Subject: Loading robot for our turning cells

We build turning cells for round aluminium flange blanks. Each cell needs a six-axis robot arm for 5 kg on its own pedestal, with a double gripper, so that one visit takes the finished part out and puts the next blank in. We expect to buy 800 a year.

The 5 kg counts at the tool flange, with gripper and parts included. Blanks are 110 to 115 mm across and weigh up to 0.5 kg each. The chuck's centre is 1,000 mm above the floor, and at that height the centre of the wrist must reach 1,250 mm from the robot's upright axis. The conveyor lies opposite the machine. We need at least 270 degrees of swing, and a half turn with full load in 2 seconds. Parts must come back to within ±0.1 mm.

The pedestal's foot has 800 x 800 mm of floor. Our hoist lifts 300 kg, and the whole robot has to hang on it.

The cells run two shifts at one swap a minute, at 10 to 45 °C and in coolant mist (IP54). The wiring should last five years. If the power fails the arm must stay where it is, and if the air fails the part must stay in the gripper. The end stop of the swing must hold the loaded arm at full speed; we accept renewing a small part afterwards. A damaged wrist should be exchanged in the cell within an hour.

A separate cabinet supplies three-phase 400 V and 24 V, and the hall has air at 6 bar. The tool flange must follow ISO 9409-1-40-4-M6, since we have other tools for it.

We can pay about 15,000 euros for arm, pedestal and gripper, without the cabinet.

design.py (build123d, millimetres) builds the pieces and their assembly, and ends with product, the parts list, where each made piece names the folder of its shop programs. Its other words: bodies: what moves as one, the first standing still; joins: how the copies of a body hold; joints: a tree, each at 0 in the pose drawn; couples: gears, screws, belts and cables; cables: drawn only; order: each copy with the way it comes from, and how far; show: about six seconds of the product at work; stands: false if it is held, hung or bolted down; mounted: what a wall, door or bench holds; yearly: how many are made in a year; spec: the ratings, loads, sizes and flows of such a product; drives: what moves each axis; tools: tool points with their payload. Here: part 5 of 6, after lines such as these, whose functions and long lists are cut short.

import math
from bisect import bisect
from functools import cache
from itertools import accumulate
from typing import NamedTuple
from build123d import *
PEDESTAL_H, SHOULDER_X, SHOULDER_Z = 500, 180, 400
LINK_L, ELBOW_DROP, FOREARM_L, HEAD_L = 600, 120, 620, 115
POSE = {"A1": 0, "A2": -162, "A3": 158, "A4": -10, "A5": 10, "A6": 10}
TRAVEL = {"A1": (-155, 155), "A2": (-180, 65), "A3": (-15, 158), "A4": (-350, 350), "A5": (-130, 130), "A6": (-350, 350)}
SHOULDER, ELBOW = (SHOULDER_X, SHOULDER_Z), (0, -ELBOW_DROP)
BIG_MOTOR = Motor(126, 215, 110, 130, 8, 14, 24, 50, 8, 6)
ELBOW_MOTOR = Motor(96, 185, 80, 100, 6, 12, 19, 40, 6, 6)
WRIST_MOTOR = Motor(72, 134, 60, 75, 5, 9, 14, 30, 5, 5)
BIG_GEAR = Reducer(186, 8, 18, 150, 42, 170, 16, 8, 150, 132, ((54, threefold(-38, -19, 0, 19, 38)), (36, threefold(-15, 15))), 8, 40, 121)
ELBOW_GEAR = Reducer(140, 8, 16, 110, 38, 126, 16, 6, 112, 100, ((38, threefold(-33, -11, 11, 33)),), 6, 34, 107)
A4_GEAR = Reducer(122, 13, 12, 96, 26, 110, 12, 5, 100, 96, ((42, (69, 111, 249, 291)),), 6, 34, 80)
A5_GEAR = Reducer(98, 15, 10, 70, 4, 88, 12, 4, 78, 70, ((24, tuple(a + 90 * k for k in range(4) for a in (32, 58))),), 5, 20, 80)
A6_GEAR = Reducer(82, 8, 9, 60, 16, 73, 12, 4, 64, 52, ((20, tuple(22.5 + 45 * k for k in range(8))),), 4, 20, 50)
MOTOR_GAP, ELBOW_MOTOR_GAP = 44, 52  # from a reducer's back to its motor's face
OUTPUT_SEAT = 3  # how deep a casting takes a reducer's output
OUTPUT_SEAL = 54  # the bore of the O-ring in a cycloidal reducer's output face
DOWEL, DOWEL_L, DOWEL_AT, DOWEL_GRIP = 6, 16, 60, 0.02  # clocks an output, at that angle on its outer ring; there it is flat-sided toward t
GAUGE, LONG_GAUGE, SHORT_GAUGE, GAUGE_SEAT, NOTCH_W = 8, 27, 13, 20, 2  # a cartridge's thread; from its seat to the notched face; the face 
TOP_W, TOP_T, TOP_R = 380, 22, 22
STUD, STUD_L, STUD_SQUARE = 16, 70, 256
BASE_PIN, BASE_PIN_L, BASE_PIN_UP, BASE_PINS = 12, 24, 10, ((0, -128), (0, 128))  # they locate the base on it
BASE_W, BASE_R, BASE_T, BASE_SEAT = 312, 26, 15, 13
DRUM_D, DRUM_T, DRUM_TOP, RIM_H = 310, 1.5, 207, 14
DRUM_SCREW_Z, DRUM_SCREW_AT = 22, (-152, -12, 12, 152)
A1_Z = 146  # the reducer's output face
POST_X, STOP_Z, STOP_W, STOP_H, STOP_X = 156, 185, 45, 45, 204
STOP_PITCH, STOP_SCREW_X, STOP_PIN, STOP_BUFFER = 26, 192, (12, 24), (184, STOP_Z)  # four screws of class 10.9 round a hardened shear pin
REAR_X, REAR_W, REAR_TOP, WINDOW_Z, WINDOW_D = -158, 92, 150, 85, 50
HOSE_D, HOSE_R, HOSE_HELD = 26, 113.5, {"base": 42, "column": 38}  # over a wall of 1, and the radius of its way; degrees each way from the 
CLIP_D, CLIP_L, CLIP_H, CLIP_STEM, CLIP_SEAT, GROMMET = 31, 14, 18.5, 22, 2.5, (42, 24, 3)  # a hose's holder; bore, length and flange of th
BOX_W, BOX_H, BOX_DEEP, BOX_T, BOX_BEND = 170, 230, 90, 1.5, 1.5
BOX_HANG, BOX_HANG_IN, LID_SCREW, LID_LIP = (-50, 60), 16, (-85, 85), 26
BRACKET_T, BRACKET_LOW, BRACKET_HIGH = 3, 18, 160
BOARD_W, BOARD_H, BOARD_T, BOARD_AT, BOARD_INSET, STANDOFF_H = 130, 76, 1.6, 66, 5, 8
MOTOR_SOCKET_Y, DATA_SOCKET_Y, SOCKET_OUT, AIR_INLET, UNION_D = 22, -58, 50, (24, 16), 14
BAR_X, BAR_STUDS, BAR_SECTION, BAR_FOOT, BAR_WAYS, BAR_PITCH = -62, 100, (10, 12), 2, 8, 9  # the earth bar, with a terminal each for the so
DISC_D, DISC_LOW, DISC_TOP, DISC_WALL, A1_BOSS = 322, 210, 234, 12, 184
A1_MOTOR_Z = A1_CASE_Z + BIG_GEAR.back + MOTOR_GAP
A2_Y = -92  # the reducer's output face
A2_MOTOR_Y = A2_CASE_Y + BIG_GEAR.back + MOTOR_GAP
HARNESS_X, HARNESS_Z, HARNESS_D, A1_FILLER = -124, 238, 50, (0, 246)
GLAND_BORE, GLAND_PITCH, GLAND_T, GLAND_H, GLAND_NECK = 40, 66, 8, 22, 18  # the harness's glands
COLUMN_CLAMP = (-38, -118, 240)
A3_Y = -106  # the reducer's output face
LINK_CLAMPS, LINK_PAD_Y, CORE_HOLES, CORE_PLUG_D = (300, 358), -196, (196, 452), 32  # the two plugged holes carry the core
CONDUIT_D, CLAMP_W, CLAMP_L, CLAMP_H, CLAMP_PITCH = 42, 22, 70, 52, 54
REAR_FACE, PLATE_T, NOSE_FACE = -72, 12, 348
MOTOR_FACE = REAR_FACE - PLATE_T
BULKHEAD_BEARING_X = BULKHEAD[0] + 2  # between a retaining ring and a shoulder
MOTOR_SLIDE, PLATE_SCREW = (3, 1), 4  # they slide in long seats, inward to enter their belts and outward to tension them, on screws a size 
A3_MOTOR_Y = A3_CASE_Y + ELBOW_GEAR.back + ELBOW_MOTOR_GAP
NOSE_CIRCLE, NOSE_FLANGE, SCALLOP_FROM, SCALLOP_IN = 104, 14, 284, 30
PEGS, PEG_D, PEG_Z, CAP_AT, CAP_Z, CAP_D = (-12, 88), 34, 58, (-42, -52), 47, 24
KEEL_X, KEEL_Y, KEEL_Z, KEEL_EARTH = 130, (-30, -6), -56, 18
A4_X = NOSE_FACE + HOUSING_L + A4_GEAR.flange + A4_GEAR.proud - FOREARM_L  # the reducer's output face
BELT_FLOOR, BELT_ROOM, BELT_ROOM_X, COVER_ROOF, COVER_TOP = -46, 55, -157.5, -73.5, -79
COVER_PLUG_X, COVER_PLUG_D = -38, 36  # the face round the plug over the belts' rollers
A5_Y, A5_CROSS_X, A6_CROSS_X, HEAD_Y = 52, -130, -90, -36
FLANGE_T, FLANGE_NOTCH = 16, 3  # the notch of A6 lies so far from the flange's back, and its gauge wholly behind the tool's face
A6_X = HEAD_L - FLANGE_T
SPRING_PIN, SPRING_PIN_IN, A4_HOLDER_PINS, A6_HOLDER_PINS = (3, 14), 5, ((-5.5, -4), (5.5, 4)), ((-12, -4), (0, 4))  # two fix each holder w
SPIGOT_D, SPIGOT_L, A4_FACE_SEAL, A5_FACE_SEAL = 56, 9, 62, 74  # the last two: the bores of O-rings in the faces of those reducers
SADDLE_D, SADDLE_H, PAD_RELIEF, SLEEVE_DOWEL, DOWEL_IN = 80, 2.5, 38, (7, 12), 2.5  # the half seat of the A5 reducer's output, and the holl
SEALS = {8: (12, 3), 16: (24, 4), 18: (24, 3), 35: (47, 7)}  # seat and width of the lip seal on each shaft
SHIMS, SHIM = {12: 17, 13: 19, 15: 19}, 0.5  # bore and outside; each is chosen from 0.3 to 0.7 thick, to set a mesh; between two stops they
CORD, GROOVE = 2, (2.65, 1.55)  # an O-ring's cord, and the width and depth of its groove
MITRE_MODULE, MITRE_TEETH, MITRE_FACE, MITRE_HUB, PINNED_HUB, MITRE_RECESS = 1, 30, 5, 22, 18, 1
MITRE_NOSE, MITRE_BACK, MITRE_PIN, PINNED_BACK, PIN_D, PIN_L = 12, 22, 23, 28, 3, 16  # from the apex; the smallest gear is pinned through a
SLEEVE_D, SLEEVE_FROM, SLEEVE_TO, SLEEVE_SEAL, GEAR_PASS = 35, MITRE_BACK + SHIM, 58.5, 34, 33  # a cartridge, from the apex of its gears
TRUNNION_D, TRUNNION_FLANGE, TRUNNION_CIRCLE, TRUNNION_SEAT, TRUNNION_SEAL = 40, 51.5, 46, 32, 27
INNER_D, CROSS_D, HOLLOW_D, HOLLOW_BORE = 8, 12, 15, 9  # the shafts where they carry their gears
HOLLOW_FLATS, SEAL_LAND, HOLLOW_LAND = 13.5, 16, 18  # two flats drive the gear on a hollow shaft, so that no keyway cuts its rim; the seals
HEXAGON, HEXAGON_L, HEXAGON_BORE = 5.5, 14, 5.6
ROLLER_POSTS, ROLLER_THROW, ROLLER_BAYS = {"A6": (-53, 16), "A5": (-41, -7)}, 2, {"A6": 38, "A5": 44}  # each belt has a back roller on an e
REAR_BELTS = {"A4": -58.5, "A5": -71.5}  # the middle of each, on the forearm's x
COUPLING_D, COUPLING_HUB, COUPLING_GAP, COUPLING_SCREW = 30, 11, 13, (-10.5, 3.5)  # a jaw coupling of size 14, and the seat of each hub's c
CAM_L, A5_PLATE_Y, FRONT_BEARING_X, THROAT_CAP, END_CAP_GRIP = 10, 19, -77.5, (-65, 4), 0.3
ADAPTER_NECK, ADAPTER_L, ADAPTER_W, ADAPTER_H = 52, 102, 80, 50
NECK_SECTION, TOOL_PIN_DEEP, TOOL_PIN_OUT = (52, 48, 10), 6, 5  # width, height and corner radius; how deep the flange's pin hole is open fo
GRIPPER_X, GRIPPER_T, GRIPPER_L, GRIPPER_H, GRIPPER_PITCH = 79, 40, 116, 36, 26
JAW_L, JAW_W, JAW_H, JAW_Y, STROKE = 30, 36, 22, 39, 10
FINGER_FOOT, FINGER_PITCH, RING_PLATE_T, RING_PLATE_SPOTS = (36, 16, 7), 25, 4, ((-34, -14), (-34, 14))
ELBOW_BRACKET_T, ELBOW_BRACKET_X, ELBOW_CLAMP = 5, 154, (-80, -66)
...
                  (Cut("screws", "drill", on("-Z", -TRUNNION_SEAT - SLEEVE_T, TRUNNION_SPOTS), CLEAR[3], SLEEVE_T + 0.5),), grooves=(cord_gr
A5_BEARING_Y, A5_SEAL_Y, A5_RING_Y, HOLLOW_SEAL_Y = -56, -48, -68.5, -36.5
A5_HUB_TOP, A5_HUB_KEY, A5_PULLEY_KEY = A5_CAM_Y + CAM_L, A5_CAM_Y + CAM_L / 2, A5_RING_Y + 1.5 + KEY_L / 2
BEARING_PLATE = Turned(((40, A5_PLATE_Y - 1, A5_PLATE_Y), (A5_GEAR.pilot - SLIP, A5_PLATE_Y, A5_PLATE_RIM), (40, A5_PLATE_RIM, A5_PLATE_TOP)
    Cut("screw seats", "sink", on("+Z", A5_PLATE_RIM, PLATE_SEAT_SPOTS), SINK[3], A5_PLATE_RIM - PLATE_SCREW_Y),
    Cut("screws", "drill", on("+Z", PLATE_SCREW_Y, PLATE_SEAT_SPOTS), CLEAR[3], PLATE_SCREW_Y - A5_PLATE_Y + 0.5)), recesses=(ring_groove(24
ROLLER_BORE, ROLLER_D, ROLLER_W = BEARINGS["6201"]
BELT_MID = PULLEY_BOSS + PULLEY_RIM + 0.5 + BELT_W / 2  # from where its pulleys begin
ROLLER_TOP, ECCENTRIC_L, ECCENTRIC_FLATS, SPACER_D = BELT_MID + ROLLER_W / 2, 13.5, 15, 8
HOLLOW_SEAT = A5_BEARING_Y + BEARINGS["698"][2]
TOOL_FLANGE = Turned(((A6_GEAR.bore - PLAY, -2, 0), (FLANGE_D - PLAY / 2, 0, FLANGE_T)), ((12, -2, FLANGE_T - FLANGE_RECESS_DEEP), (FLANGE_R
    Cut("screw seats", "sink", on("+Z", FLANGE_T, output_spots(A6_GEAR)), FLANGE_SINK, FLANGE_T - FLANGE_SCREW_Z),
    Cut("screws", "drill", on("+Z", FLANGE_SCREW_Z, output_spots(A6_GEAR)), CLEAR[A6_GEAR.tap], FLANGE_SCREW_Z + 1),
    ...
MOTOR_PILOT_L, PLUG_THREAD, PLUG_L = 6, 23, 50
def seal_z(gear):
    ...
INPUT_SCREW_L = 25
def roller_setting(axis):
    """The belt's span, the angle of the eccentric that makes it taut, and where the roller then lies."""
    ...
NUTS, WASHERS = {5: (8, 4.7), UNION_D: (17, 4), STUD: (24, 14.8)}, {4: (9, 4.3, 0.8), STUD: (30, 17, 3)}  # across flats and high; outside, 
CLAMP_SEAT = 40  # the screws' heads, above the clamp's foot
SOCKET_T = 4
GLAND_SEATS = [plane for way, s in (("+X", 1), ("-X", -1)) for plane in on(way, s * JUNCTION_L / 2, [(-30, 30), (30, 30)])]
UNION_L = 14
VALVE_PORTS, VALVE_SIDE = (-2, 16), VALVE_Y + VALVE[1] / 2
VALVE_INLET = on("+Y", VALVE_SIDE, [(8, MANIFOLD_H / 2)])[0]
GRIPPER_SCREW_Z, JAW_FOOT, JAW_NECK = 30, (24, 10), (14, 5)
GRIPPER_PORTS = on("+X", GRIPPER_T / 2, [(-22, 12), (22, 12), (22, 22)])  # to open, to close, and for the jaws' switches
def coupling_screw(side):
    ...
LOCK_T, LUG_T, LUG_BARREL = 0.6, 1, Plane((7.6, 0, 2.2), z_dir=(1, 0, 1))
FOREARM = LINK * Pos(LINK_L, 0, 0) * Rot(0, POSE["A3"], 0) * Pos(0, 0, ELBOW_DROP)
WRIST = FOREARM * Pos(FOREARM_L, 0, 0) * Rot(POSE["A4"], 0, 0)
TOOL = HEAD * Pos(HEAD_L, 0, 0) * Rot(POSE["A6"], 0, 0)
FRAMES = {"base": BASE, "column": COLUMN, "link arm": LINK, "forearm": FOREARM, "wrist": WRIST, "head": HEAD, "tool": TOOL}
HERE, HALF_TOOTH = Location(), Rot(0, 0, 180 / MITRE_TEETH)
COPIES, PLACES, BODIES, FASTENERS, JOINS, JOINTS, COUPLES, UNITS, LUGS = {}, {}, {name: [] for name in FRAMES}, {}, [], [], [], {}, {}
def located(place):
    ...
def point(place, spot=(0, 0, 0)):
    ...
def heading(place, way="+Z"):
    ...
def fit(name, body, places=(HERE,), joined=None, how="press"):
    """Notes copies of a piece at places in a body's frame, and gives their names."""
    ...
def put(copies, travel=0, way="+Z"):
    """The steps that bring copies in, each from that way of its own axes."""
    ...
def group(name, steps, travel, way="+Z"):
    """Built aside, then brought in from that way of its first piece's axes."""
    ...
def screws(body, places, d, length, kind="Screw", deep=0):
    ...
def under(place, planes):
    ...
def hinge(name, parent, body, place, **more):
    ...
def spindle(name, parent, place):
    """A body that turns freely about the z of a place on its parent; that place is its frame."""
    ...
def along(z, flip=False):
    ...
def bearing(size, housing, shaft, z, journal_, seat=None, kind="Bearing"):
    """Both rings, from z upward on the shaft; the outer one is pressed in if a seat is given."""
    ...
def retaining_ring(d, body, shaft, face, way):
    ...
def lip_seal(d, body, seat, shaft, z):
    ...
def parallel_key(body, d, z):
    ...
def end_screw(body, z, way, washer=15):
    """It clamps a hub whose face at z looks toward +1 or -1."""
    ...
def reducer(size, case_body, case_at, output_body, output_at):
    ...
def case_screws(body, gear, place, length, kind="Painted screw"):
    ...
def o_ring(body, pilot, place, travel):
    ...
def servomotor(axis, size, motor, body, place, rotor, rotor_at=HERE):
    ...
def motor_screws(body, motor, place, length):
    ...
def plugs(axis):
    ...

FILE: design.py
def main_motor(axis, size, motor, gap, body, place, output, ratio):
    """A motor with the reducer's input gear on its shaft, sealed and screwed into its seat."""
    rotor = spindle(f"{axis} rotor", body, place)
    steps = put(servomotor(axis, size, motor, body, place, rotor)) + o_ring(body, motor.pilot, place.location * along(MOTOR_PILOT_L / 2), motor.reach)
    pinion = fit(f"{size} input gear", rotor)
    steps += put(pinion, motor.reach) + screws(rotor, [along(motor.reach + 12)], 6, INPUT_SCREW_L)
    COUPLES.append({"follows": rotor, "drive": axis, "ratio": ratio, "between": pinion + output, "unit": True})
    return group(f"{axis} motor", steps, gap + 30, "-Z") + motor_screws(body, motor, place, 30 if motor is BIG_MOTOR else 25) + plugs(axis)


def main_reducer(axis, size, gear, case_body, case_at, output_body, output_at, length):
    unit = reducer(size, case_body, case_at, output_body, output_at)
    steps = put(unit) + o_ring(case_body, gear.pilot, case_at.location * along(seal_z(gear)), -gear.back)
    steps += put(fit(f"O-ring {OUTPUT_SEAL}", output_body, [located(output_at) * along(-GROOVE[1] / 2)]), 10)
    return unit[1:], group(f"{axis} reducer", steps, gear.back + 30) + case_screws(case_body, gear, case_at, length, "Screw" if axis == "A1" else "Painted screw")


def dowels(body, casting, planes):
    return put(fit("Dowel 6x16", body, [plane.offset(-DOWEL_L / 2) for plane in planes], casting), DOWEL_L)


def output_dowel(body, casting, cut, centre):
    """It clocks a reducer's output. Its lands lie across the line to the pilot's centre, so that the distance between the two need not agree closely."""
    hole = cut.at[0].offset(-DOWEL_L / 2)
    return put(fit("Flat-sided dowel", body, [Plane(hole.origin, x_dir=hole.z_dir.cross(hole.origin - Vector(centre)), z_dir=hole.z_dir)], casting), DOWEL_L)


def conduit_clamp(body, place, length=50):
    place = located(place)
    return put(fit("Conduit clamp foot", body, [place]) + fit("Conduit clamp cap", body, [place]), 20) + screws(body, under(place, on("+Z", CLAMP_SEAT, [(0, s * CLAMP_PITCH / 2) for s in (-1, 1)])), 5, length, "Bright screw")


def harness_gland(body, place, length):
    return put(fit("Harness gland", body, [place]), GLAND_NECK + 2) + screws(body, under(place, on("+Z", GLAND_T, GLAND_SPOTS)), 5, length)


def hose_holders(body, z, flip=False):
    places = [Rot(0, 0, angle) * Pos(HOSE_R, 0, 0) * along(z, flip) for angle in CLIP_ANGLES[body]]
    return put(fit("Hose holder", body, places), 20) + screws(body, [place * along(CLIP_SEAT) for place in places], 5, 12, "Button screw", deep=CLIP_H)


def earth(name, body, place, turn=0):
    """One wire's lug on a serrated washer, under a screw of its own."""
    place = located(place) * Rot(0, 0, turn)
    LUGS[name], top = (body, place * along(LOCK_T) * LUG_BARREL.location), [place * along(LOCK_T + LUG_T)]
    steps = put(fit("Lock washer", body, [place]), 10) + put(fit("Earth lug", body, [place * along(LOCK_T)]), 10)
    return steps + screws(body, top, 5, 10)


def bonding_screws(seats):
    """A serrated washer under each head bites through the coat, and earths the sheet."""
    return put(fit("Lock washer", "base", seats), 10) + screws("base", [located(seat) * along(LOCK_T) for seat in seats], 5, 8, "Button screw")


def gauge(body, places, short=False):
    return put(fit("Short gauge cartridge" if short else "Gauge cartridge", body, places), SHORT_GAUGE if short else LONG_GAUGE)


def gauge_holder(axis, body, seat, place, cuts, d, length):
    holder, pins = fit(f"{axis} gauge holder", body, [place]), [(plane.origin.X, plane.origin.Y) for plane in named(cuts, "pins").at]
    steps = put(holder, 20) + put(fit("Spring pin", body, under(place, on("+Z", -SPRING_PIN_IN, pins)), holder + seat), 25) + screws(body, under(place, named(cuts, "screws").at), d, length, "Bright screw")
    return steps + gauge(body, under(place, named(cuts, "gauge").at), axis == "A4")


def pedestal_steps():
    foot = fit("Pedestal foot", "base", [Pos(0, 0, -PEDESTAL_H)])
    near = fit("Pedestal wall", "base", [Pos(0, 0, -PEDESTAL_H)], foot, "weld")
    far = fit("Pedestal wall", "base", [Pos(0, 0, -PEDESTAL_H) * Rot(0, 0, 180)], foot + near, "weld")
    top = fit("Pedestal top", "base", [Pos(0, 0, -TOP_T)], near + far, "weld")
    pins = [fit(name, "base", [place], top)[0] for name, place in zip(("Locating pin", "Flat-sided pin"), on("+Z", BASE_PIN_UP - BASE_PIN_L, BASE_PINS))]
    return put(foot) + put(near, 30) + put(far, 30, "-Y") + put(top, 30) + put(pins, BASE_PIN_L)


def a1_steps():
    base, column = fit("Base frame", "base"), fit("Column", "column")
    steps = put(base) + output_dowel("base", base, named(BASE_CUTS, "dowel"), (0, 0, A1_Z)) + put(fit("Stop pin", "base", on("+X", POST_X - STOP_PIN[1] / 2, [(0, STOP_Z)]), base), STOP_PIN[1])
    steps += put(fit("Stop block", "base"), 20, "+X") + screws("base", named(STOP_BLOCK_CUTS, "screws").at, 8, 55) + put(fit("Buffer", "base", named(STOP_BLOCK_CUTS, "buffers").at), 12)
    steps += put(fit("Grommet", "base", on("-X", REAR_X, [(0, WINDOW_Z)]), base), 30) + hose_holders("base", BASE_T)
    steps += put(fit("Oil plug", "base", named(BASE_CUTS, "drain").at), 10)
    steps += [step for name, place, turn in zip(("base in", "base out"), named(BASE_CUTS, "earth screws").at, (90, -90)) for step in earth(name, "base", place, turn)]
    face = on("-Z", A1_Z)[0]
    output, gear = main_reducer("A1", "Big", BIG_GEAR, "column", face, "base", face.location * Rot(0, 0, -2 * DOWEL_AT), 35)
    aside = put(column) + gear + harness_gland("column", named(COLUMN_CUTS, "harness hole").at[0], 16) + hose_holders("column", DISC_TOP - DISC_WALL, True)
    steps += group("column", aside + put(fit("Oil plug", "column", named(COLUMN_CUTS, "A1 filler").at), 10), 70)
    steps += screws("base", named(BASE_CUTS, "output screws").at, 8, 35)
    steps += put(fit("Left drum", "base"), 100, "+Y") + put(fit("Right drum", "base"), 100, "-Y") + bonding_screws(radial(DRUM_D / 2, DRUM_SCREW_Z, DRUM_SCREW_AT) + named(BASE_CUTS, "foot screw").at)
    steps = group("base", steps, 40) + put(fit("Stud", "base", on("+Z", STUD_L - TOP_T, STUD_SPOTS)), TOP_T + BASE_T + 2)
    steps += put(fit(f"Washer M{STUD}", "base", on("+Z", BASE_SEAT, STUD_SPOTS)), 40) + put(fit(f"Nut M{STUD}", "base", on("+Z", BASE_SEAT + WASHERS[STUD][2], STUD_SPOTS)), 36)
    steps += main_motor("A1", "Big", BIG_MOTOR, MOTOR_GAP, "column", Plane((0, 0, A1_MOTOR_Z), x_dir=(-1, 0, 0), z_dir=(0, 0, -1)), output, BIG_GEAR.ratio)
    steps += put(fit("Lifting eye", "column", named(COLUMN_CUTS, "eye").at), 22) + gauge("column", A1_GAUGE) + conduit_clamp("column", Pos(*COLUMN_CLAMP))
    return steps + [step for name, place, turn in zip(("column in", "column out", "column to link"), named(COLUMN_CUTS, "earth screws").at, (180, 180, 0)) for step in earth(name, "column", place, turn)]


EARTH_BAR = BOX * Pos(BAR_X, 0, BOX_T + LOCK_T)


def connector_box_steps():
    box, wall = fit("Connector box", "base", [BOX]), BOX_W / 2 - BOX_T
    inward = on("+Y", -wall, HANG_SPOTS + LID_SPOTS) + on("-Y", wall, HANG_SPOTS + LID_SPOTS) + on("+Z", BOX_T, GLAND_SPOTS)
    posts = [(BOARD_AT + x, y) for x, y in BOARD_SPOTS]
    steps = put(box) + put(fit("Clinch nut M5", "base", under(BOX, inward), box), 4) + put(fit("Clinch nut M4", "base", under(BOX, on("+X", BOX_T - BOX_H / 2, SOCKET_SPOTS)), box), 4)
    steps += put(fit("Standoff", "base", under(BOX, on("+Z", 0, posts)), box), 10, "-Z") + put(fit("Resolver board", "base", [BOX * Pos(BOARD_AT, 0, STANDOFF_H)]), BOX_DEEP)
    steps += screws("base", under(BOX, on("+Z", STANDOFF_H + BOARD_T, posts)), 3, 6)
    steps += put(fit("Earth stud", "base", under(BOX, on("+Z", 0, BOX_EARTHS)), box), 12, "-Z") + harness_gland("base", BOX * along(0, True), 12)
    steps += put(fit("Lock washer", "base", under(BOX, on("+Z", BOX_T, BOX_EARTHS))), 10) + put(fit("Earth bar", "base", [EARTH_BAR]), 20)
    steps += put(fit("Nut M5", "base", under(BOX, on("+Z", BOX_T + LOCK_T + BAR_FOOT, BOX_EARTHS))), 10)
    steps += put(fit("Air union", "base", under(BOX, on("-X", -BOX_H / 2, [AIR_INLET]))), 20)
    steps.append({"put": fit("Air union nut", "base", under(BOX, on("+X", BOX_T - BOX_H / 2, [AIR_INLET]))), "path": [[UNION_L * v for v in heading(BOX, "+X")], [BOX_DEEP * v for v in heading(BOX)]]})
    for name, y in (("Motor socket", MOTOR_SOCKET_Y), ("Data socket", DATA_SOCKET_Y)):
        steps += put(fit(name, "base", under(BOX, on("-X", -BOX_H / 2, [(y, SOCKET_OUT)]))), 20)
    steps += screws("base", under(BOX, on("-X", -BOX_H / 2 - SOCKET_T, SOCKET_SPOTS)), 4, 8)
    steps = put(fit("Box bracket", "base"), 20, "-X") + screws("base", on("-X", REAR_X - BRACKET_T, REAR_SPOTS), 6, 12) + group("connector box", steps, 50)
    steps += bonding_screws(under(BOX, box_sides(HANG_SPOTS, BOX_W / 2 + 0.1 + BRACKET_T)))
    lid, seats = fit("Box lid", "base", [BOX]), under(BOX, box_sides(LID_SPOTS, BOX_W / 2 + 0.1 + BOX_T))
    steps += group("lid", put(lid) + put(fit("Lid gasket", "base", [BOX], lid, "glue"), LID_LIP, "-Z"), LID_LIP + 4)
    return steps + bonding_screws(seats)


def output_screws(axis, gear, length):
    return screws("link arm", named(LINK_CUTS, f"{axis} spot faces").at, gear.tap, length, "Painted screw") + put(fit("Oil plug", "link arm", named(LINK_CUTS, f"{axis} oil plug").at), 10)


def a2_steps():
    output, steps = main_reducer("A2", "Big", BIG_GEAR, "column", on("-Y", A2_Y, [SHOULDER])[0], "link arm", on("-Y", A2_Y)[0], 35)
    steps += put(fit("Oil plug", "column", named(COLUMN_CUTS, "A2 filler and drain").at), 10)
    steps += main_motor("A2", "Big", BIG_MOTOR, MOTOR_GAP, "column", Plane((SHOULDER_X, A2_MOTOR_Y, SHOULDER_Z), x_dir=(-1, 0, 0), z_dir=(0, -1, 0)), output, -BIG_GEAR.ratio)
    link = fit("Link arm", "link arm")
    aside = put(link) + [step for axis, _, (x, z), y in LINK_ENDS for step in output_dowel("link arm", link, named(LINK_CUTS, f"{axis} dowel"), (x, y, z))]
    aside += put(fit("Core plug", "link arm", named(LINK_CUTS, "core plugs").at, link), 30) + put(fit("Buffer", "link arm", named(LINK_CUTS, "buffers").at), 12)
    aside += gauge("link arm", A2_GAUGE) + earth("link arm", "link arm", named(LINK_CUTS, "earth screw").at[0], 180)
    steps += group("link arm", aside, 40, "-Y") + output_screws("A2", BIG_GEAR, 55)
    return steps + [step for x in LINK_CLAMPS for step in conduit_clamp("link arm", on("-Y", LINK_PAD_Y, [(x, 0)])[0])]


def a3_steps():
    forearm = fit("Forearm", "forearm")
    output, gear = main_reducer("A3", "Elbow", ELBOW_GEAR, "forearm", on("-Y", A3_Y, [ELBOW])[0], "link arm", on("-Y", A3_Y, [(LINK_L, 0)])[0], 30)
    aside = put(forearm) + gear + put(fit("Oil plug", "forearm", named(FOREARM_CUTS, "drain").at), 10) + put(fit("Cap", "forearm", named(FOREARM_CUTS, "cap hole").at, forearm), 10)
    aside += dowels("forearm", forearm, named(FOREARM_CUTS, "plate dowels").at + named(FOREARM_CUTS, "nose dowel").at) + gauge("forearm", named(FOREARM_CUTS, "gauge face").at)
    aside += put(fit("Elbow bracket", "forearm"), 20, "-Z") + screws("forearm", on("-Z", KEEL_Z - ELBOW_BRACKET_T, [(KEEL_X, y) for y in KEEL_Y]), 6, 16)
    aside += conduit_clamp("forearm", on("+X", ELBOW_BRACKET_X, [ELBOW_CLAMP])[0], 45) + earth("forearm", "forearm", named(FOREARM_CUTS, "earth screw").at[0])
    steps = group("forearm", aside, 30, "+Y") + output_screws("A3", ELBOW_GEAR, 35)
    return steps + main_motor("A3", "Elbow", ELBOW_MOTOR, ELBOW_MOTOR_GAP, "forearm", Plane((0, A3_MOTOR_Y, -ELBOW_DROP), x_dir=(0, 0, -1), z_dir=(0, -1, 0)), output, ELBOW_GEAR.ratio)


def belt(name, body, place, follower, driver, between):
    copy = fit(name, body, [place])
    COUPLES.append({"follows": follower, "drive": driver, "between": between, "belt": copy[0]})
    return copy


def mitre_gear(body, bore, apex, travel):
    """It lies against the shim that sets its mesh. On a solid shaft it has a key and an end screw; on a hollow one two flats, and a ring in front of a second shim that takes up the rest."""
    gear, steps = fit(f"Mitre gear {bore}", body, [along(apex)]), put(fit(f"Shim {bore}", body, [along(apex - SLEEVE_FROM)]), travel)
    if bore == CROSS_D:
        return gear, steps + parallel_key(body, bore, apex + GEAR_KEY) + put(gear, travel) + end_screw(body, apex - MITRE_NOSE - MITRE_RECESS, 1)
    return gear, steps + put(gear, travel) + put(fit(f"Shim {bore}", body, [along(apex - MITRE_NOSE)]), travel) + retaining_ring(bore, body, body, apex + GEAR_RING, 1)


def strain_wave(name, gear, case_body, face, output_body, output_at):
    """The reducer with the O-ring of its case; gives its two copies and the steps."""
    unit = reducer(name, case_body, face, output_body, output_at)
    if gear is A5_GEAR:
        ring = put(fit(f"O-ring {A5_FACE_SEAL}", case_body, [face.offset(GROOVE[1] / 2 - gear.proud - gear.flange)]), 10, "-Z")
    else:
        ring = o_ring(case_body, gear.pilot, face.location * along(seal_z(gear)), -gear.back)
    return unit, group(f"{name} reducer", put(unit) + ring, 100 if gear is A4_GEAR else 25) + case_screws(case_body, gear, face, 20 if gear is A4_GEAR else 16)


def coupling_hub(side, body, shaft, way):
    place = along(MOTOR_TIP)
    return put(fit(f"Coupling {side} hub", body, [place], shaft, "clamp"), COUPLING_HUB + 4, way) + screws(body, under(place, [coupling_screw(side)]), 3, 10)


def long_shaft_steps():
    """The two tubes are nested on the bench, with the belt of A4 between their pulleys, and go into the forearm from the rear; the inner shaft follows."""
    axis = on("+X", 0)[0]
    outer = spindle("outer tube", "forearm", axis)
    middle, inner = (spindle(name, "wrist", WRIST.inverse() * FOREARM * axis.location * Rot(0, 0, POSE["A4"])) for name in ("middle tube", "inner shaft"))
    shaft = fit("Outer tube", outer)
    bell = fit("Outer pulley", outer, joined=shaft)
    nest = put(bell) + put(bearing("6807", "forearm", outer, BULKHEAD_BEARING_X, bell), 35) + put(shaft, SOCKET_L + 2) + put(fit("Outer socket", outer, joined=shaft), SOCKET_L + 2) + motor_belt("A4", outer, bell)

    shaft = fit("Middle tube", middle)
    wheel = fit("Middle pulley", middle, joined=shaft)
    aside = put(wheel) + put(fit("Needle bearing 12", middle, [along(REAR_NEEDLE_X)], wheel), 65, "-Z") + put(bearing("6805", outer, middle, REAR_BEARING_X, wheel, bell), 30) + put(shaft, SOCKET_L + 2)
    nest += group("middle tube", aside + put(fit("Middle socket", middle, joined=shaft), SOCKET_L + 2), 490, "-Z")
    steps = group("tubes", nest, 500, "-Z") + retaining_ring(47, "forearm", outer, BULKHEAD_BEARING_X, -1) + motor_belt("A5", middle, wheel)

    shaft = fit("Inner shaft", inner)
    return steps + group("inner shaft", put(shaft) + put(fit("Inner socket", inner, joined=shaft), HEXAGON_L + 2) + coupling_hub("shaft", inner, shaft, "-Z"), 490, "-Z")

def a4_steps():
    """The A4 housing with the three stubs, the reducer and the wrist body, which share one oil room."""
    outer, middle, inner, face, nose = "outer tube", "middle tube", "inner shaft", on("+X", A4_X + FOREARM_L)[0], on("+X", NOSE_FACE)[0].location
    housing, stub = fit("A4 housing", "forearm", [nose]), fit("Outer stub", outer)
    steps = put(housing) + put(lip_seal(35, "forearm", housing, outer, A4_SEAL_X), 25, "-Z") + put(fit("Oil plug", "forearm", under(nose, named(A4_HOUSING.cuts, "drain").at)), 10)
    steps += group("outer stub", put(stub) + put(lip_seal(18, outer, stub, outer, MIDDLE_SEAL_X), 20) + put(fit("Needle bearing 18", outer, [along(MIDDLE_NEEDLE_X)], stub), 20), 110, "-Z")
    steps += put(bearing("6806", "forearm", outer, A4_BEARINGS[0], stub), 90) + put(fit("Distance ring", outer, [along(A4_BEARINGS[0] + A4_BEARING_W)]), 80)
    steps += put(bearing("6806", "forearm", outer, A4_BEARINGS[1], stub), 70) + retaining_ring(42, "forearm", outer, A4_BEARINGS_END, 1)
    cam = fit("A4 wave generator", outer, [along(A4_CAM_X)])
    steps += parallel_key(outer, 30, A4_KEY_X) + put(cam, 65) + retaining_ring(30, outer, outer, A4_CAM_X + CAM_L, 1)

    unit, fitting = strain_wave("A4", A4_GEAR, "forearm", face, "wrist", on("+X", A4_X)[0])
    COUPLES.append({"follows": outer, "drive": "A4", "ratio": -A4_GEAR.ratio, "between": cam + unit[1:], "unit": True})
    spigot = on("+X", A4_X - OUTPUT_SEAT)[0]
    steps += fitting + put(fit(f"O-ring {A4_FACE_SEAL}", "wrist", on("+X", A4_X - GROOVE[1] / 2)), 50) + put(fit("Spigot", "wrist", [spigot]), 50) + screws("wrist", under(spigot, named(SPIGOT.cuts, "screws").at), 3, 10)
    stub = fit("Middle stub", middle)
    steps += group("middle stub", put(stub) + put(fit("Needle bearing 8", middle, [along(FRONT_NEEDLE_X)], stub), 35, "-Z") + put(lip_seal(8, middle, stub, middle, INNER_SEAL_X), 30, "-Z"), 160, "-Z")
    steps += put(bearing("6902", "wrist", middle, MIDDLE_BEARING_X, stub), 25) + retaining_ring(28, "wrist", middle, MIDDLE_BEARING_X + 7, 1) + mitre_gear(middle, HOLLOW_D, A5_APEX, 20)[1]

    stub = fit("Inner stub", inner)
    aside = put(stub) + put(fit(f"Mitre gear {INNER_D}", inner, [along(A6_APEX)]), 50) + put(fit("Gear pin", inner, on("+X", -PIN_L / 2, [(0, A6_APEX - MITRE_PIN)]), stub), PIN_L + 2)
    steps += group("inner stub", aside + retaining_ring(8, inner, inner, FRONT_X, -1), 110)
    wrist = fit("Wrist body", "wrist")
    steps += group("wrist body", put(wrist) + put(fit("Oil plug", "wrist", [cut.at[0] for cut in WRIST_CUTS if cut.name == "oil plug"]), 10) + put(fit("Wrist buffer", "wrist", A5_STOPS), 12), 120, "+X")
    steps += screws("wrist", named(WRIST_CUTS, "screw grooves").at, 6, 25, "Painted screw") + gauge_holder("A4", "forearm", housing, nose * A4_HOLDER.location, A4_HOLDER_CUTS, 5, 16)
    # A shim on each side of the inner stub's bearing sets the mesh of A6
    steps += put(fit("Shim 13", "wrist", on("+X", FRONT_BEARING_X - SHIM)), 25) + put(bearing("698", "wrist", inner, FRONT_X, stub), 25) + put(fit("Shim 13", "wrist", on("+X", FRONT_RING_X - SHIM)), 25)
    steps += retaining_ring(19, "wrist", inner, FOREARM_L + FRONT_RING_X, 1) + retaining_ring(8, inner, inner, FRONT_RING_X - SHIM + FOREARM_L, 1)
    return steps + put(fit("End cap", "wrist", on("+X", THROAT_CAP[0]), wrist), 15)


def motor_belt(axis, tube_, wheel):
    """It is hung on the tube's pulley; its motor comes later."""
    spot = WRIST_MOTORS[axis]
    rotor = spindle(f"{axis} rotor", "forearm", on("+X", 0, [spot])[0])
    return put(belt("Motor belt", "forearm", Plane((REAR_BELTS[axis], 0, 0), x_dir=(0, *spot), z_dir=(1, 0, 0)), rotor, tube_, [f"{axis} motor pulley-1", *wheel]), 30, "-Z")


def wrist_motor_steps():
    """Each outer motor enters its slack belt from nearer the middle, in sight through the empty seat of A6, and slides out to tension it. That of A6 plugs into its coupling last."""
    steps = put(fit("Motor plate", "forearm"), 20, "-X") + screws("forearm", named(MOTOR_PLATE_CUTS, "screws").at, 5, 16)
    for name, spot in WRIST_MOTORS.items():
        place, rotor = Plane((MOTOR_FACE, *spot), x_dir=(0, 0, -1), z_dir=(1, 0, 0)), "inner shaft" if name == "A6" else f"{name} rotor"
        parts = servomotor(name, "Wrist", WRIST_MOTOR, "forearm", place, rotor, along(MOTOR_FACE))
        unit, path = put(parts) + plugs(name), [[50 * v for v in heading(FOREARM, "-X")]]
        if name == "A6":
            unit += coupling_hub("motor", rotor, parts[-1:], "+Z")
        else:
            unit += put(fit(f"{name} motor pulley", rotor), 30) + end_screw(rotor, MOTOR_TIP + 1, 1, 18)
            path.insert(0, [(0.1 - MOTOR_SLIDE[0]) * v for v in heading(FOREARM, (0, *spot))])
        steps += [{"group": f"{name} motor", "steps": unit}, {"put": [f"@{name} motor"], "path": path}] + motor_screws("forearm", WRIST_MOTOR, place, 16)
    return steps


def cartridge(body, housing, place, name, piece):
    """A sleeve with two bearings, a shaft and its mitre gear, and in the wrist body with a lip seal and an O-ring; two screws hold it. Gives the gear and the steps."""
    end, sleeve_, shaft = -piece.outside[0][1], fit(name, housing, [place]), fit(body, body)
    steps = put(sleeve_)
    if piece.grooves:
        steps += put(lip_seal(SEAL_LAND, housing, sleeve_, body, -SLEEVE_FROM - 9 - SEALS[SEAL_LAND][1]), 20) + o_ring(housing, SLEEVE_D, place.location * along(-SLEEVE_SEAL), 15)
    steps += put(bearing("6001", housing, body, -end, shaft, kind="Sealed bearing" if piece.grooves else "Bearing"), 10, "-Z") + put(shaft, end) + put(bearing("6001", housing, body, -SLEEVE_FROM - 8, shaft), 20)
    gear, fitting = mitre_gear(body, CROSS_D, 0, 12)
    return gear, group(body, steps + fitting, 80, "-Z") + screws(housing, under(place, named(piece.cuts, "screws").at), 4, 10, "Button screw", 30)


def belt_roller(axis, level):
    """A bearing on its eccentric, which stands on the floor of the belts' room, or on a spacer so high; its own screw clamps it."""
    post = on("-Y", BELT_FLOOR, [ROLLER_POSTS[axis]])[0].location
    place = post * along(level) * Rot(0, 0, math.copysign(roller_setting(axis)[1], ROLLER_POSTS[axis][1])) * Pos(ROLLER_THROW, 0, 0)
    eccentric, roller = fit("Eccentric", "wrist", [place]), spindle(f"{axis} roller", "wrist", place)
    rings = fit("Bearing 6201 outer ring", roller, [along(ROLLER_TOP - ROLLER_W)]) + fit("Bearing 6201 inner ring", "wrist", [place * along(ROLLER_TOP - ROLLER_W)], eccentric)
    steps = (put(fit("Spacer", "wrist", [post]), 30) if level else []) + group(roller, put(eccentric) + put(rings, 14, "-Z"), 30)
    return steps + screws("wrist", [post * along(level + ECCENTRIC_L)], 4, 35 if level else 20, "Countersunk screw")


def head_steps(a5_shaft, a6_shaft):
    """The head with the A6 cartridge and the two reducers, which share its oil room."""
    head = fit("Head", "head")
    gear, fitting = cartridge(a6_shaft, "head", on("-X", 0)[0], "Head sleeve", HEAD_SLEEVE)
    cams = {"A6": fit("A6 wave generator", a6_shaft, [along(-A6_CAM_X, True)]), "A5": fit("A5 wave generator", a5_shaft, [along(A5_CAM_Y)])}
    steps = put(head) + put(fit("Oil plug", "head", named(HEAD_CUTS, "filler").at + named(HEAD_CUTS, "drain").at), 10) + fitting
    steps += parallel_key(a6_shaft, CROSS_D, hub_key(SLEEVE_TO, A6_CAM_HUB)) + put(cams["A6"], 25) + end_screw(a6_shaft, -A6_CAM_X - CAM_L, -1)
    hub = fit("A5 hub", a5_shaft)
    aside = put(fit("Bearing plate", "head", on("+Y", 0))) + put(bearing("6802", "head", a5_shaft, A5_PLATE_Y, hub), 10) + retaining_ring(24, "head", a5_shaft, A5_PLATE_Y + 5, 1)
    aside += group("A5 hub", put(hub) + parallel_key(a5_shaft, HOLLOW_D, A5_HUB_KEY) + put(cams["A5"], 25, "-Z"), 15) + retaining_ring(15, a5_shaft, a5_shaft, A5_PLATE_Y, -1)
    steps += group("bearing plate", aside, 20) + screws("head", under(on("+Y", 0)[0], named(BEARING_PLATE.cuts, "screws").at), 3, 8, "Button screw", 10)
    for name, reducer_, face, output, output_at, shaft, ratio in (("A6", A6_GEAR, on("+X", A6_X)[0], "tool", on("+X", -FLANGE_T)[0], a6_shaft, A6_GEAR.ratio), ("A5", A5_GEAR, on("+Y", A5_Y)[0], "wrist", on("+Y", A5_Y)[0], a5_shaft, A5_GEAR.ratio + 1)):
        unit, fitting = strain_wave(name, reducer_, "head", face, output, output_at)
        COUPLES.append({"follows": shaft, "drive": name, "ratio": ratio, "between": [*cams[name], unit[name == "A6"]], "unit": True})
        steps += fitting
    return gear, steps


def trunnion_steps(hollow, a5_shaft):
    """The trunnion with the hollow shaft and the A5 shaft, each sealed against the head's oil; the hexagon of that shaft slides into the wave generator's hub."""
    trunnion, shaft, place = fit("Trunnion", "head", on("+Y", 0)), fit("Hollow shaft", hollow), on("+Y", 0)[0].location
    core = fit("A5 shaft", a5_shaft)
    inside = put(core) + retaining_ring(8, a5_shaft, a5_shaft, HOLLOW_SEAT, 1) + put(bearing("698", hollow, a5_shaft, A5_BEARING_Y, core, shaft, "Sealed bearing"), 25, "-Z")
    aside = put(shaft) + put(lip_seal(8, hollow, shaft, hollow, A5_SEAL_Y), 15, "-Z") + put(bearing("6804", "head", hollow, BELT_FLOOR, shaft), 40)
    steps = put(trunnion) + put(lip_seal(HOLLOW_LAND, "head", trunnion, hollow, HOLLOW_SEAL_Y), 20) + o_ring("head", TRUNNION_D, place * along(-TRUNNION_SEAL), 10)
    steps += group(hollow, aside, 40, "-Z") + put(bearing("6902", "head", hollow, -SLEEVE_FROM - 7, shaft), 25)
    gear, fitting = mitre_gear(hollow, HOLLOW_D, 0, 15)
    steps += fitting + group(a5_shaft, inside, 100, "-Z") + retaining_ring(19, hollow, hollow, A5_BEARING_Y, -1)
    steps = group("trunnion", steps, 100, "-Z") + screws("head", under(place, named(TRUNNION.cuts, "screws").at), 3, 8, "Button screw", 25)
    return gear, steps + put(fit("Bearing 6808 outer ring", "wrist", on("+Y", BELT_FLOOR)) + fit("Bearing 6808 inner ring", "head", on("+Y", BELT_FLOOR), trunnion), 30, "-Z")


def wrist_steps():
    """The cross shafts, the head, the two belts and their cover. The head slides into its saddle and takes its trunnion before its screws are tightened."""
    steps, crosses = [], {}
    for name, x, sleeve_, piece, tube_, mate in (("A5", A5_CROSS_X, "Long sleeve", LONG_SLEEVE, "middle tube", HOLLOW_D), ("A6", A6_CROSS_X, "Short sleeve", SHORT_SLEEVE, "inner shaft", INNER_D)):
        place = on("+Y", 0, [(x, 0)])[0]
        crosses[name] = spindle(f"{name} cross shaft", "wrist", place.location * HALF_TOOTH)
        gear, fitting = cartridge(crosses[name], "wrist", place, sleeve_, piece)
        COUPLES.append({"follows": tube_, "drive": crosses[name], "ratio": -1, "between": [f"Mitre gear {mate}-1", *gear]})
        steps += fitting
    a5_shaft, a6_shaft = spindle("A5 shaft", "wrist", on("+Y", 0)[0]), spindle("A6 shaft", "head", on("-X", 0)[0])
    hollow = spindle("hollow shaft", "head", on("+Y", 0)[0].location * HALF_TOOTH)
    (a6_gear, aside), (gear, fitting) = head_steps(a5_shaft, a6_shaft), trunnion_steps(hollow, a5_shaft)
    COUPLES.append({"follows": hollow, "drive": a6_shaft, "ratio": -1, "between": gear + a6_gear})
    steps += group("head", aside, 100, "+X") + fitting + put(fit("Hollow dowel", "wrist", on("+Y", A5_Y - DOWEL_IN, output_spots(A5_GEAR)[:1]), ["Wrist body-1"]), 30)
    steps += screws("wrist", on("+Y", KIDNEY_Y, output_spots(A5_GEAR)), 5, 25, "Painted screw") + gauge("wrist", A5_GAUGE, True)
    for name, x, begin, way, driven, wheel in (("A6", A6_CROSS_X, INNER_BELT, "-Y", hollow, "Hollow shaft-1"), ("A5", A5_CROSS_X, OUTER_BELT, "+Y", a5_shaft, "A5 pulley-1")):
        if name == "A5":
            steps += parallel_key(a5_shaft, INNER_D, A5_PULLEY_KEY) + put(fit("A5 pulley", a5_shaft), 20, "-Z") + retaining_ring(8, a5_shaft, a5_shaft, A5_RING_Y, -1)
        cross, pulley = crosses[name], fit("Wrist pulley", crosses[name], [along(begin)])
        steps += parallel_key(cross, CROSS_D, hub_key(-begin, PULLEY_HUB))
        steps += put(belt(f"{name} belt", "wrist", on(way, begin - BELT_MID, [(x, 0)])[0], cross, driven, [*pulley, wheel]), 30, "+Z" if way == "-Y" else "-Z")
        steps += put(pulley, 15, "-Z") + end_screw(cross, begin - PULLEY_HUB, -1) + belt_roller(name, BELT_FLOOR - begin)
    cover = fit("Wrist cover", "wrist")
    aside = put(cover) + put(fit("Core plug", "wrist", on("-Y", COVER_TOP, [(COVER_PLUG_X, 0)]), cover), 10)
    return steps + put(fit("Cover gasket", "wrist"), 20, "-Y") + group("cover", aside, 20, "-Y") + screws("wrist", named(COVER_CUTS, "screw seats").at, 5, 16, "Bright screw")


def flange_steps():
    """The dowel is pressed into the flange on the bench, so that the reducer's bearing takes none of that force."""
    face = on("+X", -FLANGE_T)[0]
    flange = fit("Tool flange", "tool", [face])
    aside = put(flange) + put(fit("Dowel 6x16", "tool", on("+X", -TOOL_PIN_DEEP - DOWEL_L, FLANGE_PIN), flange), DOWEL_L, "-Z")
    steps = group("tool flange", aside, 10) + screws("tool", under(face, named(TOOL_FLANGE.cuts, "screws").at), A6_GEAR.tap, 16)
    return steps + gauge_holder("A6", "head", ["Head-1"], named(HEAD_CUTS, "holder face").at[0], A6_HOLDER_CUTS, 4, 12)


def wrist_unit_steps():
    """The wrist is built, filled and tested on the bench. It slides into the sockets of the three shafts, and four screws hold it on the nose."""
    steps = group("wrist", a4_steps() + wrist_steps() + flange_steps(), 100)
    for place in on("-X", NOSE_FACE - NOSE_FLANGE, NOSE_SPOTS):
        copies = screws("forearm", [place], 6, 25, "Painted screw")[0]["put"]
        steps.append({"put": copies, "path": [[26 * v for v in heading(FOREARM, "-X")], [math.copysign(30, place.origin.Y) * v for v in heading(FOREARM, "+Y")]]})
    return steps


def hose_ring(body, place, wall):
    return put(fit("Hose ring", body, [place]), 20) + screws(body, under(place, on("-Z", -wall, RING_SPOTS)), 4, 12)


TRAY_Z = PEG_Z + TRAY_T
JUNCTION, VALVES = Pos(JUNCTION_X, 0, TRAY_Z), Pos(VALVE_X, 0, TRAY_Z)


def tray_steps():
    steps = put(fit("Valve tray", "forearm")) + hose_ring("forearm", on("+X", TRAY[1] + TRAY_T, [(0, TRAY_RING_Z)])[0], TRAY_T)
    steps += put(fit("Junction box", "forearm", [JUNCTION]) + fit("Junction box lid", "forearm", [JUNCTION]), 20) + put(fit("Valve block", "forearm", [VALVES]), 20)
    steps += screws("forearm", under(JUNCTION, on("-Z", -TRAY_T, JUNCTION_SPOTS)) + under(VALVES, on("-Z", -TRAY_T, VALVE_SPOTS)), 4, 10)
    steps += put(fit("Gland", "forearm", under(JUNCTION, GLAND_SEATS)), 10)
    return group("valve tray", steps, 30) + screws("forearm", [plane.offset(TRAY_T) for plane in named(FOREARM_CUTS, "tray screws").at], 5, 12, "Bright screw")


GRIPPERS = {"upper": on("+Z", ADAPTER_H / 2, [(GRIPPER_X, 0)])[0].location, "lower": on("-Z", -ADAPTER_H / 2, [(GRIPPER_X, 0)])[0].location}


def tool_steps():
    plate = on("+X", ADAPTER_NECK - RING_PLATE_T)[0]
    adapter = fit("Gripper adapter", "tool")
    aside = put(adapter) + put(fit("Dowel 6x16", "tool", on("+X", -TOOL_PIN_OUT, FLANGE_PIN), adapter), DOWEL_L, "-Z")
    aside += put(fit("Ring plate", "tool", [plate]), 10, "-Z") + screws("tool", under(plate, on("-Z", 0, RING_PLATE_SPOTS)), 4, 10)
    aside += hose_ring("tool", under(plate, on("-Z", 0, [TOOL_RING]))[0], RING_PLATE_T)
    steps = group("adapter", aside, 20, "+X") + screws("tool", on("+X", ADAPTER_SCREW_X, FLANGE_SPOTS), 6, 55)
    for name, place in GRIPPERS.items():
        unit, fingers = fit("Gripper body", "tool", [place]), []
        for jaw, angle in ((f"{name} jaw 1", 0), (f"{name} jaw 2", 180)):
            FRAMES[jaw], BODIES[jaw] = TOOL * place * Rot(0, 0, angle) * Pos(0, JAW_Y, GRIPPER_H), []
            JOINTS.append({"name": jaw, "type": "slide", "on": "tool", "moves": jaw, "at": point(FRAMES[jaw]), "axis": heading(FRAMES[jaw], "-Y"), "range": [0, STROKE]})
            unit += fit("Gripper jaw", jaw)
            UNITS[jaw] = {"by": [unit[0], unit[-1]]}
            fingers += put(fit("Finger", jaw, [along(JAW_H)]), 20) + screws(jaw, on("+Z", JAW_H + FINGER_FOOT[2], FINGER_SPOTS), 4, 16)
        steps += put(unit, 20) + screws("tool", under(place, on("+Z", GRIPPER_SCREW_Z, GRIPPER_SPOTS)), 5, 40) + fingers
    return steps


def main_axes():
    places = (HERE, *on("+Y", 0, [SHOULDER, (LINK_L, 0)]), *on("+X", FOREARM_L), *on("+Y", 0), *on("+X", HEAD_L))
    for (axis, travel), parent, child, place in zip(TRAVEL.items(), list(FRAMES), list(FRAMES)[1:], places):
        hinge(axis, parent, child, place, range=[end - POSE[axis] for end in travel])


main_axes()
ORDER = pedestal_steps() + a1_steps() + connector_box_steps() + a2_steps() + a3_steps() + long_shaft_steps() + wrist_motor_steps() + wrist_unit_steps() + tray_steps() + tool_steps()


# ---------------------------------------------------------------- cables
def cable(d, finish, *stations):
    """Each station is a body, a point and a direction in its frame."""
    return {"d": d, "finish": finish, "through": [[body, point(FRAMES[body], spot), heading(FRAMES[body], way)] for body, spot, way in stations]}


def station(body, place, spot, way):
    return body, point(located(place), spot), tuple(heading(located(place), way))


def beside(way, u, v):
    """The stations of a cable that lies at (u, v) from the middle of a way and doesn't twist; v is up at the way's end."""
    stations, up, after = [], Vector(heading(FRAMES[way[-1][0]])), None
    for body, spot, direction in way[::-1]:
        ahead = Vector(heading(FRAMES[body], direction))
        if after is not None:
            up -= (after + ahead) * (up.dot(ahead) / (1 + after.dot(ahead)))
        stations.append((body, point(FRAMES[body].inverse(), Vector(point(FRAMES[body], spot)) + ahead.cross(up) * u + up * v), direction))
        after = ahead
    return stations[::-1]


POWER, SIGNAL, AIR, EARTH, CORE, TUBE, LEAD = 8, 6, 6, 4, 3, 4, 5
JACKET, EARTH_JACKET, SOCKET_BACK = "black rubber", "#9db52c plastic", 16 - BOX_H / 2
GLAND_LANES = [*polar(15, range(180, 540, 36)), *polar(6.5, range(144, 504, 72)), (0, 0)]
# One hose takes the power cables and the earth wire, the other the signals and the air. Each turns back so many degrees from the rear, and its bend rolls half as far as A1 turns
HOSE_LANES, HOSE_TURN = [*((1, lane) for lane in polar(8, (180, 240, 300, 120, 60, 0))), *((-1, lane) for lane in polar(9, range(0, 360, 45))), (-1, (0, 0)), (1, (0, 0))], 123
# The bend opens toward the two runs, where it also curves round the tower: degrees past the turn, height over the run and slope; degrees to its tip, and from a holder's middle to the hose's end
HOSE_BEND, HOSE_TIP, HOSE_END = ((0, 0, 0), (26.5, 13.6, 30), (42.6, 45, 60)), 48, 4.5
GLAND_BEND, GLAND_FREE = 25, 6  # the radius on which a cable rises into the column's gland, and how far up its neck that bend ends
CONDUIT_LANES = [*polar(12.5, range(0, 360, 36)), *polar(4, (90, 270))]
CONDUIT_Y, CONDUIT_Z = LINK_PAD_Y - CLAMP_H / 2, COLUMN_CLAMP[2] + CLAMP_H / 2

CONDUIT = [*(("column", (COLUMN_CLAMP[0] + x, COLUMN_CLAMP[1], CONDUIT_Z), "+X") for x in (-20, 14)),
           ("column", (103, -207, 288), (0.6, -0.4, 0.7)), ("link arm", (25, -221, 99), (-0.4, -0.4, -0.9)), ("link arm", (150, -299, -39), (1, 0.2, 0)),
           ("link arm", (LINK_CLAMPS[0] - 14, CONDUIT_Y, 0), "+X"), ("link arm", (LINK_CLAMPS[1] + 14, CONDUIT_Y, 0), "+X"),
           ("link arm", (522, -218, 32), (0.9, -0.1, -0.3)), ("link arm", (576, -224, -22), (0.3, 0, -0.9)), ("forearm", (82, -200, -42), (0.8, 0.4, 0.3)),
           *(("forearm", (ELBOW_BRACKET_X + CLAMP_H / 2, ELBOW_CLAMP[0] + y, ELBOW_CLAMP[1]), "+Y") for y in (-14, 20))]
TO_CONDUIT = [("column", (-148, -52, 304), (-0.1, -1, 0.1)), ("column", (-122, -112, 280), (1, -0.5, -0.4))]
ORDER.append({"put": fit("Cable tie", "column", [Plane(spot, z_dir=way) for _, spot, way in TO_CONDUIT[-1:]]), "in_place": "tied"})
# The power cable of A4 goes over the forearm and down behind the stop of A3; its resolver cable goes under it
OVER_FOREARM = [((150, 72, -45), (-0.6, 0.6, 0.7)), ((60, 100, 30), (-0.5, -0.2, 0.6)), ((36, 40, 52.5), "-Y"), ((26, -40, 52.5), (-0.4, -1, 0)), ((-36, -108, 34), (-0.8, -0.6, -0.7)), ((-82, -118, -36), (-0.15, 0.3, -1))]
UNDER_FOREARM = [((158, 76, -84), (-1, 0.5, 0.2)), ((40, 74, -63), "-X"), ((-48, 74, -64), (-1, -0.1, -0.2)), ((-88, 12, -92), "-Y"), ((-84, -38, -78), (-0.1, -1, 0.7))]
GLANDS, TO_TERMINALS = under(JUNCTION, GLAND_SEATS), (TERMINALS[0] - JUNCTION_L) / 2
VALVE_TOP, TRAY_MOUTH, TOOL_MOUTH = TRAY_Z + VALVE[2], TRAY[1] + TRAY_T + RING_L, ADAPTER_NECK - RING_PLATE_T - RING_L
# The sleeve's loop on the far side pays out as A4 and A6 wind it round the wrist
SLEEVE = [*(("forearm", (x, 0, TRAY_RING_Z), "+X") for x in (TRAY[1] - 2, TRAY_MOUTH - 20, TRAY_MOUTH + 4)), ("forearm", (230, 90, 60), (0.3, 1, -0.6)), ("forearm", (340, 290, -70), (1, 0.1, -0.2)),
          ("forearm", (530, 160, -30), (0.5, -0.7, 0.7)), ("forearm", (574, 22, 72), (0.3, -1, 0)), ("forearm", (650, -76, 62), (1, -0.4, -0.3)), *(("tool", (x, *TOOL_RING), "+X") for x in (TOOL_MOUTH, ADAPTER_NECK))]


def hose_loop(side, lane=(0, 0)):
    """From the holder on the base, round the tower toward +1 or -1, and back above to the holder under the column."""
    low, high, stations = BASE_T + CLIP_H, DISC_TOP - DISC_WALL - CLIP_H, []
    bend = [(HOSE_TURN + angle, rise, slope) for angle, rise, slope in HOSE_BEND]
    lower, upper = ([(angle, 0, 0) for angle in (held - HOSE_END, held + HOSE_END, (held + HOSE_TURN) / 2)] + bend for held in HOSE_HELD.values())
    for body, angle, z, slope in (*(("base", angle, low + rise, slope) for angle, rise, slope in lower), ("base", HOSE_TURN + HOSE_TIP, (low + high) / 2, 90),
                                  *(("column", angle, high - rise, 180 - slope) for angle, rise, slope in upper[::-1])):
        r, (ahead, up) = HOSE_R + lane[0], polar(1, [slope])[0]
        angle -= math.degrees(lane[1] * up / HOSE_R)
        stations.append((body, (*polar(r, [180 + side * angle])[0], z + lane[1] * ahead), (*polar(ahead * r / HOSE_R, [180 + side * (angle + 90)])[0], up)))
    return stations


def through_base(k):
    """Cable k of the harness: through the box's gland and the window's grommet, along its hose, and from below up through the column's gland"""
    (u, v), loop = GLAND_LANES[k], hose_loop(*HOSE_LANES[k])
    inlet, (x, y, _) = Vector(HARNESS_X + u, v, HARNESS_Z - GLAND_NECK + GLAND_FREE), loop[-1][1]
    ahead = Vector(inlet.X - x, inlet.Y - y).normalized()
    return [*(station("base", BOX, (u, v, z), "-Z") for z in (GLAND_NECK, -GLAND_H)), *(("base", (x, v, WINDOW_Z + u), "+X") for x in (REAR_X - 4, REAR_X + 18)), *loop,
            ("column", tuple(inlet - (ahead + Vector(0, 0, 1)) * GLAND_BEND), tuple(ahead)), *(("column", (inlet.X, inlet.Y, z), "+Z") for z in (inlet.Z, HARNESS_Z + GLAND_H))]


def through_arm(k, lane):
    return through_base(k) + beside(TO_CONDUIT + CONDUIT, *CONDUIT_LANES[lane])


def off_socket(y, z=0):
    return station("base", BOX, (SOCKET_BACK, y, SOCKET_OUT + z), "+X")


def off_board(axis, k):
    (x, y), (u, v) = RESOLVER_SOCKETS[axis], GLAND_LANES[k]
    return station("base", BOX, (BOARD_AT + x, y, STANDOFF_H + BOARD_T + 6), "+Z"), station("base", BOX, ((BOARD_AT + x + u) / 2, (y + v) / 2, 56), (u - BOARD_AT - x, v - y, 0))


def at_lug(name, way):
    return station(*LUGS[name], (0, 0, 7), way)


def at_terminal(k, side, way):
    return station("base", EARTH_BAR, (side * (BAR_SECTION[0] / 2 - 1), BAR_TERMINALS[k], BAR_SECTION[1] / 2), way)


def motor_earths():
    """Each power cable's earth core leaves its sleeve inside the gland, for a terminal of its own."""
    return [cable(CORE, EARTH_JACKET, at_terminal(k, 1, "+X"), station("base", BOX, ((u - 46) / 2, (BAR_TERMINALS[k] + v) / 2, 40), (1, (v - BAR_TERMINALS[k]) / 50, 0.4)), station("base", BOX, (u, v, GLAND_NECK), "-Z"))
            for k, (u, v) in enumerate(GLAND_LANES[:6], 1)]


def motor_cables(kind):
    """Each motor's power cable from the motor socket (kind 0), or its resolver cable from the board (kind 1), which lies a step beside it."""
    s, cables = 12 * kind, []
    ways = {1: (None, ("column", (-122, 62, 340 + 3 * s), (0, 0.7, 1)), ("column", (-102, 112, 392 + 3.6 * s), (0.8, 0, 0.6))),
            2: (None, ("column", (-146 - s, 48, 302), (0, 1, 0)), ("column", (-90, 112 + s, 272), (1, 0.5, -0.3)), ("column", (50, 160 + 3 * s, 262), (1, 0.3, 0.1))),
            3: (7, ("forearm", (168, 70 + s, -125), (-0.3, 1, -0.6))),
            4: (1, *(("forearm", *at) for at in (UNDER_FOREARM if kind else OVER_FOREARM))),
            5: (9, ("forearm", (160, 54 + s, -66), (-1, 0.8, 0)), ("forearm", (40, 62 + 2 * s, -63), "-X"), ("forearm", (-62, 60 + 2.5 * s, -63), "-X")),
            6: (5, ("forearm", (144, 38, -76 - s), (-1, 0.5, 0.1)), ("forearm", (40, 36 - s, -63), "-X"), ("forearm", (-52, 32 - s / 2, -63), (-1, -0.8, 0)))}
    for axis, (lane, *way) in ways.items():
        k, motor = axis - 1 + 6 * kind, UNITS[f"A{axis}"]
        start = off_board(axis, k) if kind else [off_socket(MOTOR_SOCKET_Y + 10 * (3.5 - axis))]
        plug = station(motor["body"], motor["sockets"][kind], (0, 0, PLUG_L), "-Z")
        cables.append(cable((POWER, SIGNAL)[kind], JACKET, *start, *(through_arm(k, (lane + kind) % 10) if lane else through_base(k)), *way, plug))
    return cables


def supply_cables():
    """The board's supply, the tool's two leads and its air, and the protective earth from the motor socket to the earth bar, and on to base, column, link arm and forearm."""
    return [
        cable(SIGNAL, JACKET, off_socket(DATA_SOCKET_Y - 4), station("base", BOX, (BOARD_AT - 10, DATA_SOCKET_Y - 6, SOCKET_OUT), "+X"), station("base", BOX, (BOARD_AT + BOARD_SUPPLY[0], BOARD_SUPPLY[1], STANDOFF_H + BOARD_T + 6), "-Z")),
        *(cable(SIGNAL, JACKET, off_socket(DATA_SOCKET_Y + 3, 6 * j - 3), *through_arm(12 + j, lane), ("forearm", (165, 84 + 7 * j, -30), (-0.5, 0.5, 1)), ("forearm", (-20, 125, 50 + 7 * j), "-X"),
                ("forearm", (-215 - 14 * j, 85, 84 + 7 * j), (-1, -0.6, 0.1)), *[("forearm", (-256, 14, 92), "-Y")] * j, station("forearm", GLANDS[3 - j], (0, 0, 25), "-Z"), station("forearm", GLANDS[3 - j], (0, 0, TO_TERMINALS), "-Z")) for j, lane in enumerate((3, 10))),
        cable(AIR, "#2f7fb8 plastic", station("base", BOX, (UNION_L - BOX_H / 2, *AIR_INLET), "+X"), station("base", BOX, (-34, 14, 52), (1, -0.3, 0.1)), *through_arm(14, 4),
              ("forearm", (172, 66, -20), (-0.2, 0.3, 1)), ("forearm", (104, 88, 56), (-1, 0.1, 0.4)), station("forearm", VALVES * VALVE_INLET.location, (0, 0, 9), "-Z")),
        *(cable(EARTH, EARTH_JACKET, *way) for way in (
            (off_socket(MOTOR_SOCKET_Y - 36), station("base", BOX, (-86, -40, 40), (0.1, -0.4, -1)), at_terminal(0, -1, "+X")),
            (at_terminal(BAR_WAYS - 1, 1, "+X"), station("base", BOX, (-22, 16, 44), (1, -0.7, 0.4)), *through_base(15)[:4], ("base", (-126, 30, 118), (0, 0.3, 1)), ("base", (-136, 36, 160), (-0.8, -0.2, 0.6)), at_lug("base in", "-Z")),
            (at_lug("base out", "+Z"), ("base", (-136, -36, 160), (0.8, -0.2, -0.6)), ("base", (-118, -44, 124), (0.4, -0.4, -1)), *through_base(15)[4:],
             ("column", (-128, -50, 326), (0.2, -1, 0.1)), ("column", (-84, -108, 306), (1, -0.2, -0.3)), at_lug("column in", "-Z")),
            (at_lug("column out", "+Z"), ("column", (-96, -120, 296), (-0.3, -0.3, -1)), *beside(CONDUIT, *CONDUIT_LANES[11]), ("forearm", (170, 4, -84), (-0.7, 1, 0)), at_lug("forearm", "-Z")),
            (at_lug("column to link", "+Z"), ("column", (104, -140, 264), (0.2, -1, 0.1)), *beside(CONDUIT[2:5], 0, 27), ("link arm", (208, -232, 8), (0.5, 1, 0)), at_lug("link arm", "-Z"))))]


def gripper_cables(k, name, loops):
    """For one gripper: its valve's lead, the two air tubes from that valve, and the lead of its jaws' switches. Loops in front of the flange are sleeved."""
    side, lanes = 2 * k - 1, circle_of(6, 13)[3 * k:]
    ports = [GRIPPERS[name] * port.location for port in GRIPPER_PORTS]
    ways = [[*(("tool", *at) for at in loop), station("tool", port, (0, 0, 28), "-Z")] for loop, port in zip(loops, ports)]
    gland = [[station("forearm", GLANDS[k], (0, v, z), "+Z") for z in (TO_TERMINALS, 25)] for v in (-2.3, 2)]
    cables = [cable(TUBE, "grey plastic", *gland[0], ("forearm", (VALVE_X - VALVE[0] / 2, side * VALVE_Y, VALVE_TOP + 3), "+X")),
              cable(LEAD, "#e07a2a plastic", *gland[1], ("forearm", (20, side * 14, 116), (1, 0, 0.1)), *beside(SLEEVE, *lanes[2]), *beside(ways[1], 0, -4.7 * side), station("tool", ports[2], (0, 0, 10), "-Z"))]
    for x, lane, way, port in zip(VALVE_PORTS, lanes, ways, ports):
        valve = ("forearm", (VALVE_X + x, side * VALVE_Y, VALVE_TOP + 9), "+Z"), ("forearm", (VALVE_X + x + 20, side * 16, VALVE_TOP + 34 - x / 2), "+X")
        cables += [cable(TUBE, "#b9b4a0 plastic", *valve, *beside(SLEEVE, *lane), *way, station("tool", port, (0, 0, 10), "-Z")), *[cable(16, JACKET, *way)] * (len(way) > 2)]
    return cables
